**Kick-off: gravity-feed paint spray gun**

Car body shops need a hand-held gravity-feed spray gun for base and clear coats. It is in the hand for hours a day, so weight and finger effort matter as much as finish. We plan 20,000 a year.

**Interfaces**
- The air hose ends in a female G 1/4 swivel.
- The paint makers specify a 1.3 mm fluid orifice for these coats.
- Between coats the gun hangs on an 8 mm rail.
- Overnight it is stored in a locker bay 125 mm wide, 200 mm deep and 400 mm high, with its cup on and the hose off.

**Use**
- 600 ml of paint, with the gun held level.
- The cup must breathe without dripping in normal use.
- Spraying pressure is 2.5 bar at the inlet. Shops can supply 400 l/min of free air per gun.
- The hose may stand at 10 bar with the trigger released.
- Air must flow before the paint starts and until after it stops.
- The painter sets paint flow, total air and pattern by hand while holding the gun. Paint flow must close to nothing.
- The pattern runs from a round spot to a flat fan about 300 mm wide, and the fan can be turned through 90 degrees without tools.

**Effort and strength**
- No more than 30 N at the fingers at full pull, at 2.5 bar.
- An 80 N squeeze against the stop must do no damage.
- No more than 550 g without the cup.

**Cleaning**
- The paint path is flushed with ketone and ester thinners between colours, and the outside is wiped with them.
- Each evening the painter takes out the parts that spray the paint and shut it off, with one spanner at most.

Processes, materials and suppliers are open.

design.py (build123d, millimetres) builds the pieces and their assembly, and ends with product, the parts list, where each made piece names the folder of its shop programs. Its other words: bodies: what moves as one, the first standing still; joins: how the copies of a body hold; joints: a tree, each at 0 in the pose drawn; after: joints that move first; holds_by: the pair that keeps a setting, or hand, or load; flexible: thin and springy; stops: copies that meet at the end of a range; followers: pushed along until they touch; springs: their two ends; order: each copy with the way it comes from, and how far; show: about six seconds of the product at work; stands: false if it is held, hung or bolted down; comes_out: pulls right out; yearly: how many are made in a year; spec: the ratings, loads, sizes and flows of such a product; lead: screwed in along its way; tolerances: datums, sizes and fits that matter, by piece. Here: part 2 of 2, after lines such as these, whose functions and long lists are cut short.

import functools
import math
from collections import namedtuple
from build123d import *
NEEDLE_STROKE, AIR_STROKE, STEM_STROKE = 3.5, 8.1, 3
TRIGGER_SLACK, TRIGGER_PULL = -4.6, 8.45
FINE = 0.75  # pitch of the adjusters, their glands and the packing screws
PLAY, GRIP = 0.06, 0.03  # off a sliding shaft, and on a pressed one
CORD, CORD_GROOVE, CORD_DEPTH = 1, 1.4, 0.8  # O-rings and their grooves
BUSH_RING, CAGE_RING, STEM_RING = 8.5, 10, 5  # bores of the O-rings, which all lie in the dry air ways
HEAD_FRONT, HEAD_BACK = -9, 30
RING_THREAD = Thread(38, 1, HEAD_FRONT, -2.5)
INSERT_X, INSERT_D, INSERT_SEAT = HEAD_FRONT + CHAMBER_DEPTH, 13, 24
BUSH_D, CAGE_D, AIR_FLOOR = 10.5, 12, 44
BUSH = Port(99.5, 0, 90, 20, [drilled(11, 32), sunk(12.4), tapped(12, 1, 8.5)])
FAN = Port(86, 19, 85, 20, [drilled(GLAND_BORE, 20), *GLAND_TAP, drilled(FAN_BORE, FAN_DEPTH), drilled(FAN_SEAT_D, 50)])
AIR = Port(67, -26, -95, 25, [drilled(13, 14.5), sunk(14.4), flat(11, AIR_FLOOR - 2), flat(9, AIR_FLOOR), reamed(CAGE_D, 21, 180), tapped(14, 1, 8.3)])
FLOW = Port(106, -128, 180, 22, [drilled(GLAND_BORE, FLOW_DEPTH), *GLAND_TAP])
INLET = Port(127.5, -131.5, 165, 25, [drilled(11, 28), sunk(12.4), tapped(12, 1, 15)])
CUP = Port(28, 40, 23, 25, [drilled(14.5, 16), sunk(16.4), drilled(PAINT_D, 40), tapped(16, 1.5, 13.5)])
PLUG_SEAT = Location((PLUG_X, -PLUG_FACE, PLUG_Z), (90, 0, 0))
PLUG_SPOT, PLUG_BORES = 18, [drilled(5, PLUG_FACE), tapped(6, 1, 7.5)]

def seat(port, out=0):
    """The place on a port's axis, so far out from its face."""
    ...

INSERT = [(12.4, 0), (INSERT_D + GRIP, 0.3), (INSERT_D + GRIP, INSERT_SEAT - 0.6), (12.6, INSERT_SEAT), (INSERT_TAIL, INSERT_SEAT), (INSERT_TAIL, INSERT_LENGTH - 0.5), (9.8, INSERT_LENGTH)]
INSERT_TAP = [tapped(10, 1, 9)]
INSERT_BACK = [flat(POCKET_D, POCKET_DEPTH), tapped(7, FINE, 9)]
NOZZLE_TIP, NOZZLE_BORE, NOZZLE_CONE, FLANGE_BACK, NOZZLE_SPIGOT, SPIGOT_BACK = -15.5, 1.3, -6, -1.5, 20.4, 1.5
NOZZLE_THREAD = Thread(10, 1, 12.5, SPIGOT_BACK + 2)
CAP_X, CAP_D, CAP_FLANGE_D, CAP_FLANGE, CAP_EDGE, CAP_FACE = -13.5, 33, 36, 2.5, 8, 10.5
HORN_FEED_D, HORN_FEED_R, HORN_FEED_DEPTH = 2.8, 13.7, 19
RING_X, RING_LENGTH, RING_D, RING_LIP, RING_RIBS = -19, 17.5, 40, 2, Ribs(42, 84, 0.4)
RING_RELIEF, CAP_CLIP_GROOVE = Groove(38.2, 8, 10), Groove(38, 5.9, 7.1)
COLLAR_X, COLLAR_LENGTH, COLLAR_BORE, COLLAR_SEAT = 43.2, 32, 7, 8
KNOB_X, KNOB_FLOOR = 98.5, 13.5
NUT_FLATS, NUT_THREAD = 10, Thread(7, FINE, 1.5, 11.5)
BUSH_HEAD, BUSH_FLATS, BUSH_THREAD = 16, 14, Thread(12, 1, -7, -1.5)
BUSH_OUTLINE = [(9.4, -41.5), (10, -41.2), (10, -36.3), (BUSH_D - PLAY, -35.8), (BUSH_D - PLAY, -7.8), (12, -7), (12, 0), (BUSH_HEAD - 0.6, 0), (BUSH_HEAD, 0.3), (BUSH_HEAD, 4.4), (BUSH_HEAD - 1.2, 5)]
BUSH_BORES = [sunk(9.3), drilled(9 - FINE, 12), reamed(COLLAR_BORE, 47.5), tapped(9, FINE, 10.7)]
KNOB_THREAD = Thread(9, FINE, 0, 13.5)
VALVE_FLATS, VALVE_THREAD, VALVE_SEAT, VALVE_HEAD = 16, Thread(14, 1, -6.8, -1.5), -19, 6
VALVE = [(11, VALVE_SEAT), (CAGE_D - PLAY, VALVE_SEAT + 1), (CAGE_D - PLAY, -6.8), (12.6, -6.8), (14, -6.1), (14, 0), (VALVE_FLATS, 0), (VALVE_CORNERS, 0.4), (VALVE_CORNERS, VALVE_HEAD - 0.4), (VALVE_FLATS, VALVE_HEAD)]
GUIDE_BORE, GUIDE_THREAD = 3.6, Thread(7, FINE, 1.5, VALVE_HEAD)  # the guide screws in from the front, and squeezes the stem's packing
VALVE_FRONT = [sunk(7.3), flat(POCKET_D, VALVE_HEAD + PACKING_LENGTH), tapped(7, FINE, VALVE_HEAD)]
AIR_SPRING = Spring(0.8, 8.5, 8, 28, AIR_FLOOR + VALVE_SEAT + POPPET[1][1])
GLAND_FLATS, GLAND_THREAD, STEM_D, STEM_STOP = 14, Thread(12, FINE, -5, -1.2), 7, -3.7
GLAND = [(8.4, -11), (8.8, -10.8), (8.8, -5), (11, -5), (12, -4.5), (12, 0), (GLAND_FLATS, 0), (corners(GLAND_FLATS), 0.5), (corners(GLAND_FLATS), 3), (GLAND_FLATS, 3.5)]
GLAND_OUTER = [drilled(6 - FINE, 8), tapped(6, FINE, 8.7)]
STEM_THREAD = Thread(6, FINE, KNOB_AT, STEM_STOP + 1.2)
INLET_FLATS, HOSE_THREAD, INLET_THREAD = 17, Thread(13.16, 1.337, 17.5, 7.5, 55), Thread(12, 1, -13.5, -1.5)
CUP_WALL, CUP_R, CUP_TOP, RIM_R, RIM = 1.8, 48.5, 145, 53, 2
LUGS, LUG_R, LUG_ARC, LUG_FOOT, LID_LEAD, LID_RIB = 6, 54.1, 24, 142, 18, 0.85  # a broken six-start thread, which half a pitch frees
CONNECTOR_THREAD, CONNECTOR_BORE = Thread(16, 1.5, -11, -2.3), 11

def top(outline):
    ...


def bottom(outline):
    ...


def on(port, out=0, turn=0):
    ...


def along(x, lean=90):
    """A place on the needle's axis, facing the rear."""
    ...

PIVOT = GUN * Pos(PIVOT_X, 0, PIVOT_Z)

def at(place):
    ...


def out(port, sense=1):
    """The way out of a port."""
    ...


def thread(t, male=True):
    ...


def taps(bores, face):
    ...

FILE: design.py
def made(folder, material, finish, *threads):
    return {"folder": folder, "material": material, "finish": finish, "threads": list(threads)}


def o_ring(bore):
    return {"bought": f"ORING {bore}x{CORD}", "material": "rubber FKM"}


def put(copy, way, travel):
    return {"put": [copy], "from": way, "travel": travel}

def cartridge(name, port, stem, k):
    steps = [{"put": [stem]}, put(f"Stem O-ring-{k}", out(port), 24), put(f"Valve gland-{k}", out(port), 28), put(f"Valve knob-{k}", out(port), 8)]
    return [{"group": name, "steps": steps}, put("@" + name, out(port), 72)]


def adjuster(name, port, k):
    return {"name": name, "type": "screw", "on": "gun", "moves": name, "at": at(on(port)), "axis": out(port, -1), "pitch": FINE,
            "range": [0, 360 * STEM_STROKE / FINE], "holds_by": [f"Stem O-ring-{k}", f"Valve gland-{k}"]}


ALUMINIUM, STAINLESS, HARDENING = "aluminium 6061-T6", "stainless steel 303", "stainless steel 420"
HARD_COAT = "#55585c anodised aluminium"  # hard anodised, against wear and seizing of the fittings' threads
AHEAD, BEHIND = [-1, 0, 0], [1, 0, 0]
SEALED = ["Air inlet-1", "Side plug-1", "Valve gland-1", "Valve gland-2", "Guide bush-1", "Air valve body-1"]  # with anaerobic thread sealant, which a spanner undoes
LID_TURN = 180 / LUGS

BODY_THREADS = [{**thread(RING_THREAD), "from": [RING_THREAD.start, 0, 0], "to": [RING_THREAD.end, 0, 0]}, *taps(PLUG_BORES, PLUG_SEAT),
                *[t for port in (BUSH, FAN, AIR, FLOW, INLET, CUP) for t in taps(port.bores, seat(port))]]

product = {
    "name": "Gravity-feed paint spray gun",
    "yearly": 20000,
    "stands": False,
    "pieces": {
        "Body": made("body", ALUMINIUM, "chrome", *BODY_THREADS),  # the forgings of body and cap are aged to T6 before they are cut
        "Paint insert": made("paint_insert", STAINLESS, "stainless steel", *taps(INSERT_TAP, bottom(INSERT)), *taps(INSERT_BACK, top(INSERT))),
        "Fluid nozzle": made("nozzle", STAINLESS, "stainless steel", thread(NOZZLE_THREAD)),
        "Separator": {**made("separator", "PTFE", "white plastic"), "flexible": True},
        "Air cap": made("air_cap", ALUMINIUM, "#d0622a anodised aluminium"),
        "Slip ring": made("slip_ring", "PTFE", "white plastic"),
        "Retaining ring": made("retaining_ring", ALUMINIUM, "chrome", thread(RING_THREAD._replace(start=RING_LENGTH, end=RING_RELIEF.end), False)),
        "Cap clip": {**made("cap_clip", "stainless spring steel 301", "stainless steel"), "flexible": True},
        "Needle packing": made("packing", "PTFE", "white plastic"),  # the nut squeezes it onto the needle
        "Packing nut": made("packing_nut", STAINLESS, "stainless steel", thread(NUT_THREAD)),
        "Needle": made("needle", STAINLESS, "stainless steel"),
        "Needle collar": made("collar", STAINLESS, "stainless steel"),
        "Needle spring": made("needle_spring", "stainless steel 304", "stainless steel"),
        "Guide bush": made("guide_bush", ALUMINIUM, HARD_COAT, thread(BUSH_THREAD), *taps(BUSH_BORES, top(BUSH_OUTLINE))),
        "Bush O-ring": o_ring(BUSH_RING),
        "Fluid knob": made("fluid_knob", ALUMINIUM, "chrome", thread(KNOB_THREAD)),
        "Air valve body": made("valve_body", ALUMINIUM, HARD_COAT, thread(VALVE_THREAD), *taps(VALVE_FRONT, top(VALVE))),
        "Cage O-ring": o_ring(CAGE_RING),
        "Air stem packing": made("packing", "PTFE", "white plastic"),  # the guide squeezes it onto the stem
        "Stem guide": made("stem_guide", ALUMINIUM, HARD_COAT, thread(GUIDE_THREAD)),
        "Air stem": made("air_stem", HARDENING, "stainless steel"),
        "Poppet": made("poppet", "HDPE", "white plastic"),
        "Air valve spring": made("air_spring", "stainless steel 304", "stainless steel"),
        "Valve gland": made("gland", ALUMINIUM, HARD_COAT, thread(GLAND_THREAD), *taps(GLAND_OUTER, top(GLAND))),
        "Fan stem": made("fan_stem", ALUMINIUM, "nickel", thread(STEM_THREAD)),
        "Airflow stem": made("airflow_stem", ALUMINIUM, "nickel", thread(STEM_THREAD)),
        "Stem O-ring": o_ring(STEM_RING),
        "Valve knob": made("valve_knob", ALUMINIUM, "chrome"),
        "Air inlet": made("air_inlet", ALUMINIUM, HARD_COAT, thread(INLET_THREAD), thread(HOSE_THREAD)),
        "Side plug": {"bought": "ISO7380 M6x6", "finish": "stainless steel", "material": "stainless steel 304"},
        "Trigger": made("trigger", "structural steel S355", "chrome"),
        "Trigger stud": made("trigger_stud", "stainless steel 304", "stainless steel"),
        "E-clip": {"bought": "DIN6799 4", "finish": "stainless steel", "material": "stainless spring steel 301"},
        "Cup connector": made("cup_connector", STAINLESS, "stainless steel", thread(CONNECTOR_THREAD)),
        "Cup": made("cup", "PP", "white plastic"),
        "Lid": made("lid", "PP", "white plastic"),
        "Vent": made("vent", "PP", "black plastic"),
    },
    "bodies": {
        "gun": ["Body-1"],
        "trigger": ["Trigger-1"],
        "needle": ["Needle-1", "Needle collar-1"],
        "poppet": ["Air stem-1", "Poppet-1"],
        "fluid": ["Fluid knob-1"],
        "fan": ["Fan stem-1", "Stem O-ring-1", "Valve knob-1"],
        "airflow": ["Airflow stem-1", "Stem O-ring-2", "Valve knob-2"],
        "ring": ["Retaining ring-1", "Slip ring-1", "Cap clip-1"],
        "cap": ["Air cap-1"],
        "lid": ["Lid-1", "Vent-1"],
    },
    "joins": [
        ["Paint insert-1", "Body-1", "press"],  # with anaerobic sealant on its land, which keeps air and paint apart
        ["Needle collar-1", "Needle-1", "press"], ["Separator-1", "Fluid nozzle-1", "press"],
        ["Poppet-1", "Air stem-1", "overmould"], ["Valve knob-1", "Fan stem-1", "press"], ["Valve knob-2", "Airflow stem-1", "press"],
        ["Cup-1", "Cup connector-1", "overmould"], ["Cap clip-1", "Retaining ring-1", "snap"], ["Vent-1", "Lid-1", "snap"],
        *[[fitting, "Body-1", "glue"] for fitting in SEALED],
    ],
    "joints": [
        # The air stem returns the trigger to 0, and ahead of that it hangs free.
        # The fluid knob stands at full flow: screwed in, it shortens the pull; further out, the air stem's foot still ends it.
        {"name": "trigger", "type": "hinge", "on": "gun", "moves": "trigger", "at": at(PIVOT), "axis": [0, -1, 0], "range": [TRIGGER_SLACK, TRIGGER_PULL], "holds_by": "hand"},
        {"name": "poppet", "type": "slide", "on": "gun", "moves": "poppet", "at": at(on(AIR)), "axis": out(AIR, -1), "range": [0, AIR_STROKE]},
        {"name": "needle", "type": "slide", "on": "gun", "moves": "needle", "at": at(along(COLLAR_X)), "axis": BEHIND, "range": [0, NEEDLE_STROKE]},
        {"name": "fluid", "type": "screw", "on": "gun", "moves": "fluid", "at": at(along(KNOB_X)), "axis": AHEAD, "pitch": FINE,
         "range": [-360 * 6.5 / FINE, 360 * NEEDLE_STROKE / FINE], "comes_out": True, "holds_by": ["Needle spring-1", "Fluid knob-1"]},
        adjuster("fan", FAN, 1),
        adjuster("airflow", FLOW, 2),
        {"name": "ring", "type": "screw", "on": "gun", "moves": "ring", "at": at(along(RING_X)), "axis": BEHIND, "pitch": RING_THREAD.pitch,
         "range": [-360 * 8, 0], "comes_out": True, "holds_by": ["Slip ring-1", "Air cap-1"]},
        {"name": "cap", "type": "hinge", "on": "ring", "moves": "cap", "at": at(along(CAP_X)), "axis": BEHIND, "after": {"ring": -90}, "holds_by": ["Air cap-1", "Slip ring-1"]},
        {"name": "lid", "type": "screw", "on": "gun", "moves": "lid", "at": at(on(CUP, CUP_TOP)), "axis": out(CUP, -1), "pitch": LID_LEAD,
         "range": [-LID_TURN, 0], "comes_out": True, "holds_by": ["Lid-1", "Cup-1"]},
    ],
    "followers": [
        {"joint": "poppet", "between": ["Air stem-1", "Trigger-1"], "toward": -1},
        {"joint": "needle", "between": ["Needle collar-1", "Trigger-1"], "toward": -1},
    ],
    "stops": [
        {"joint": "trigger", "at": TRIGGER_SLACK, "between": ["Trigger-1", "Packing nut-1"]},
        {"joint": "trigger", "at": TRIGGER_PULL, "between": ["Trigger-1", "Needle collar-1"]},
        {"joint": "poppet", "at": 0, "between": ["Poppet-1", "Air valve body-1"]},
        {"joint": "poppet", "at": AIR_STROKE, "between": ["Air stem-1", "Body-1"]},
        {"joint": "needle", "at": 0, "between": ["Needle-1", "Fluid nozzle-1"]},
        {"joint": "needle", "at": NEEDLE_STROKE, "between": ["Needle-1", "Fluid knob-1"]},
        {"joint": "fluid", "at": 360 * NEEDLE_STROKE / FINE, "between": ["Fluid knob-1", "Needle-1"]},
        {"joint": "fan", "at": 0, "between": ["Fan stem-1", "Valve gland-1"]},
        {"joint": "fan", "at": 360 * STEM_STROKE / FINE, "between": ["Fan stem-1", "Body-1"]},
        {"joint": "airflow", "at": 0, "between": ["Airflow stem-1", "Valve gland-2"]},
        {"joint": "airflow", "at": 360 * STEM_STROKE / FINE, "between": ["Airflow stem-1", "Body-1"]},
    ],
    "springs": [
        {"copy": "Needle spring-1", "from": ["needle", at(along(COLLAR_X + COLLAR_LENGTH))], "to": ["fluid", at(along(KNOB_X + KNOB_FLOOR))]},
        {"copy": "Air valve spring-1", "from": ["gun", at(on(AIR, -AIR_FLOOR))], "to": ["poppet", at(on(AIR, AIR_SPRING.fitted - AIR_FLOOR))]},
    ],
    # Threaded pieces are screwed in, O-rings stretched on, and poppet and cup moulded over their inserts
    "order": [
        {"put": ["Body-1"]}, put("Paint insert-1", AHEAD, 42), put("Side plug-1", [0, -1, 0], 10), put("Air inlet-1", out(INLET), 16),
        *cartridge("fan valve", FAN, "Fan stem-1", 1),
        *cartridge("airflow valve", FLOW, "Airflow stem-1", 2),
        {"group": "poppet", "steps": [{"put": ["Air stem-1"]}, put("Poppet-1", out(AIR, -1), 20)]},
        {"group": "air valve", "steps": [{"put": ["Air valve body-1"]}, put("Cage O-ring-1", out(AIR, -1), 6), put("Air stem packing-1", out(AIR), 12),
                                         put("Stem guide-1", out(AIR), 8), put("@poppet", out(AIR, -1), 46)]},
        put("Air valve spring-1", out(AIR), 48), put("@air valve", out(AIR), 40),
        put("Needle packing-1", BEHIND, 15), put("Packing nut-1", BEHIND, 12),
        {"group": "bush", "steps": [{"put": ["Guide bush-1"]}, put("Bush O-ring-1", AHEAD, 14)]}, put("@bush", BEHIND, 45),
        {"group": "nozzle", "steps": [{"put": ["Fluid nozzle-1"]}, put("Separator-1", BEHIND, 22)]}, put("@nozzle", AHEAD, 20),
        {"group": "cap set", "steps": [{"put": ["Retaining ring-1"]}, put("Slip ring-1", BEHIND, 18), put("Air cap-1", BEHIND, 36), put("Cap clip-1", BEHIND, 14)]}, put("@cap set", AHEAD, 26),
        put("Trigger-1", [0, 0, -1], 75), put("Trigger stud-1", [0, -1, 0], 30), put("E-clip-1", [-1, 0, 0], 10),
        {"group": "needle", "steps": [{"put": ["Needle-1"]}, put("Needle collar-1", AHEAD, 102)]}, put("@needle", BEHIND, 134),
        put("Needle spring-1", BEHIND, 38), put("Fluid knob-1", BEHIND, 19),
        {"group": "cup", "steps": [{"put": ["Cup connector-1"]}, put("Cup-1", out(CUP), 10)]}, put("@cup", out(CUP), 14),
        {"put": ["Lid-1"], "path": [[v * rise for v in out(CUP)] for rise in (LID_LEAD * LID_TURN / 360, 10)], "lead": LID_LEAD, "at": at(on(CUP))},
        put("Vent-1", out(CUP), 14),
    ],
    "tolerances": {"Paint insert": {"features": [{"at": [(INSERT_D + GRIP) / 2, 0, INSERT_SEAT / 2], "size": "js8"}]}},
    "spec": {
        "size": [174, 112, 350],
        "mates": [["Air inlet-1", "G1/4"]],
        "work": [{"drive": "trigger", "by": "finger", "out": "needle", "travel": NEEDLE_STROKE}],
        "loads": [{"in": "Body-1", "bar": 12}, {"in": "Air inlet-1", "bar": 12}, {"joint": "trigger", "newtons": 100}],
        "flows": [
            {"of": "air", "bar": 2.5, "in": at(on(INLET, 15)), "out": at(along(CAP_X, -90) * Pos(3.3, 0, 7.7)), "open": {"trigger": TRIGGER_PULL}, "shut": {"trigger": 0}},
            {"of": "air", "bar": 2.5, "in": at(on(INLET, 15)), "out": at(along(CAP_X, -90) * Pos(0, HORN_FEED_R, 15)), "open": {"trigger": TRIGGER_PULL}, "shut": {"trigger": TRIGGER_PULL, "fan": 360 * STEM_STROKE / FINE}},
            {"of": "paint", "bar": 0.02, "in": at(on(CUP, -3)), "out": at(along(HEAD_FRONT + NOZZLE_TIP + 0.6)), "open": {"trigger": TRIGGER_PULL}, "shut": {"trigger": 0}, "bore": NOZZLE_BORE},
        ],
    },
    "show": [
        {"move": {"trigger": 1.5}, "seconds": 0.6}, {"move": {"trigger": TRIGGER_PULL}, "seconds": 0.9}, {"move": {"trigger": 0}, "seconds": 0.6},
        {"move": {"fan": 720, "airflow": 360, "fluid": 360}, "seconds": 1.4}, {"move": {"ring": -90}, "seconds": 0.7},
        {"move": {"ring": 0, "cap": -90}, "seconds": 0.7}, {"move": {"trigger": 6.5}, "seconds": 0.7}, {"move": {"trigger": 0}, "seconds": 0.5},
    ],
}
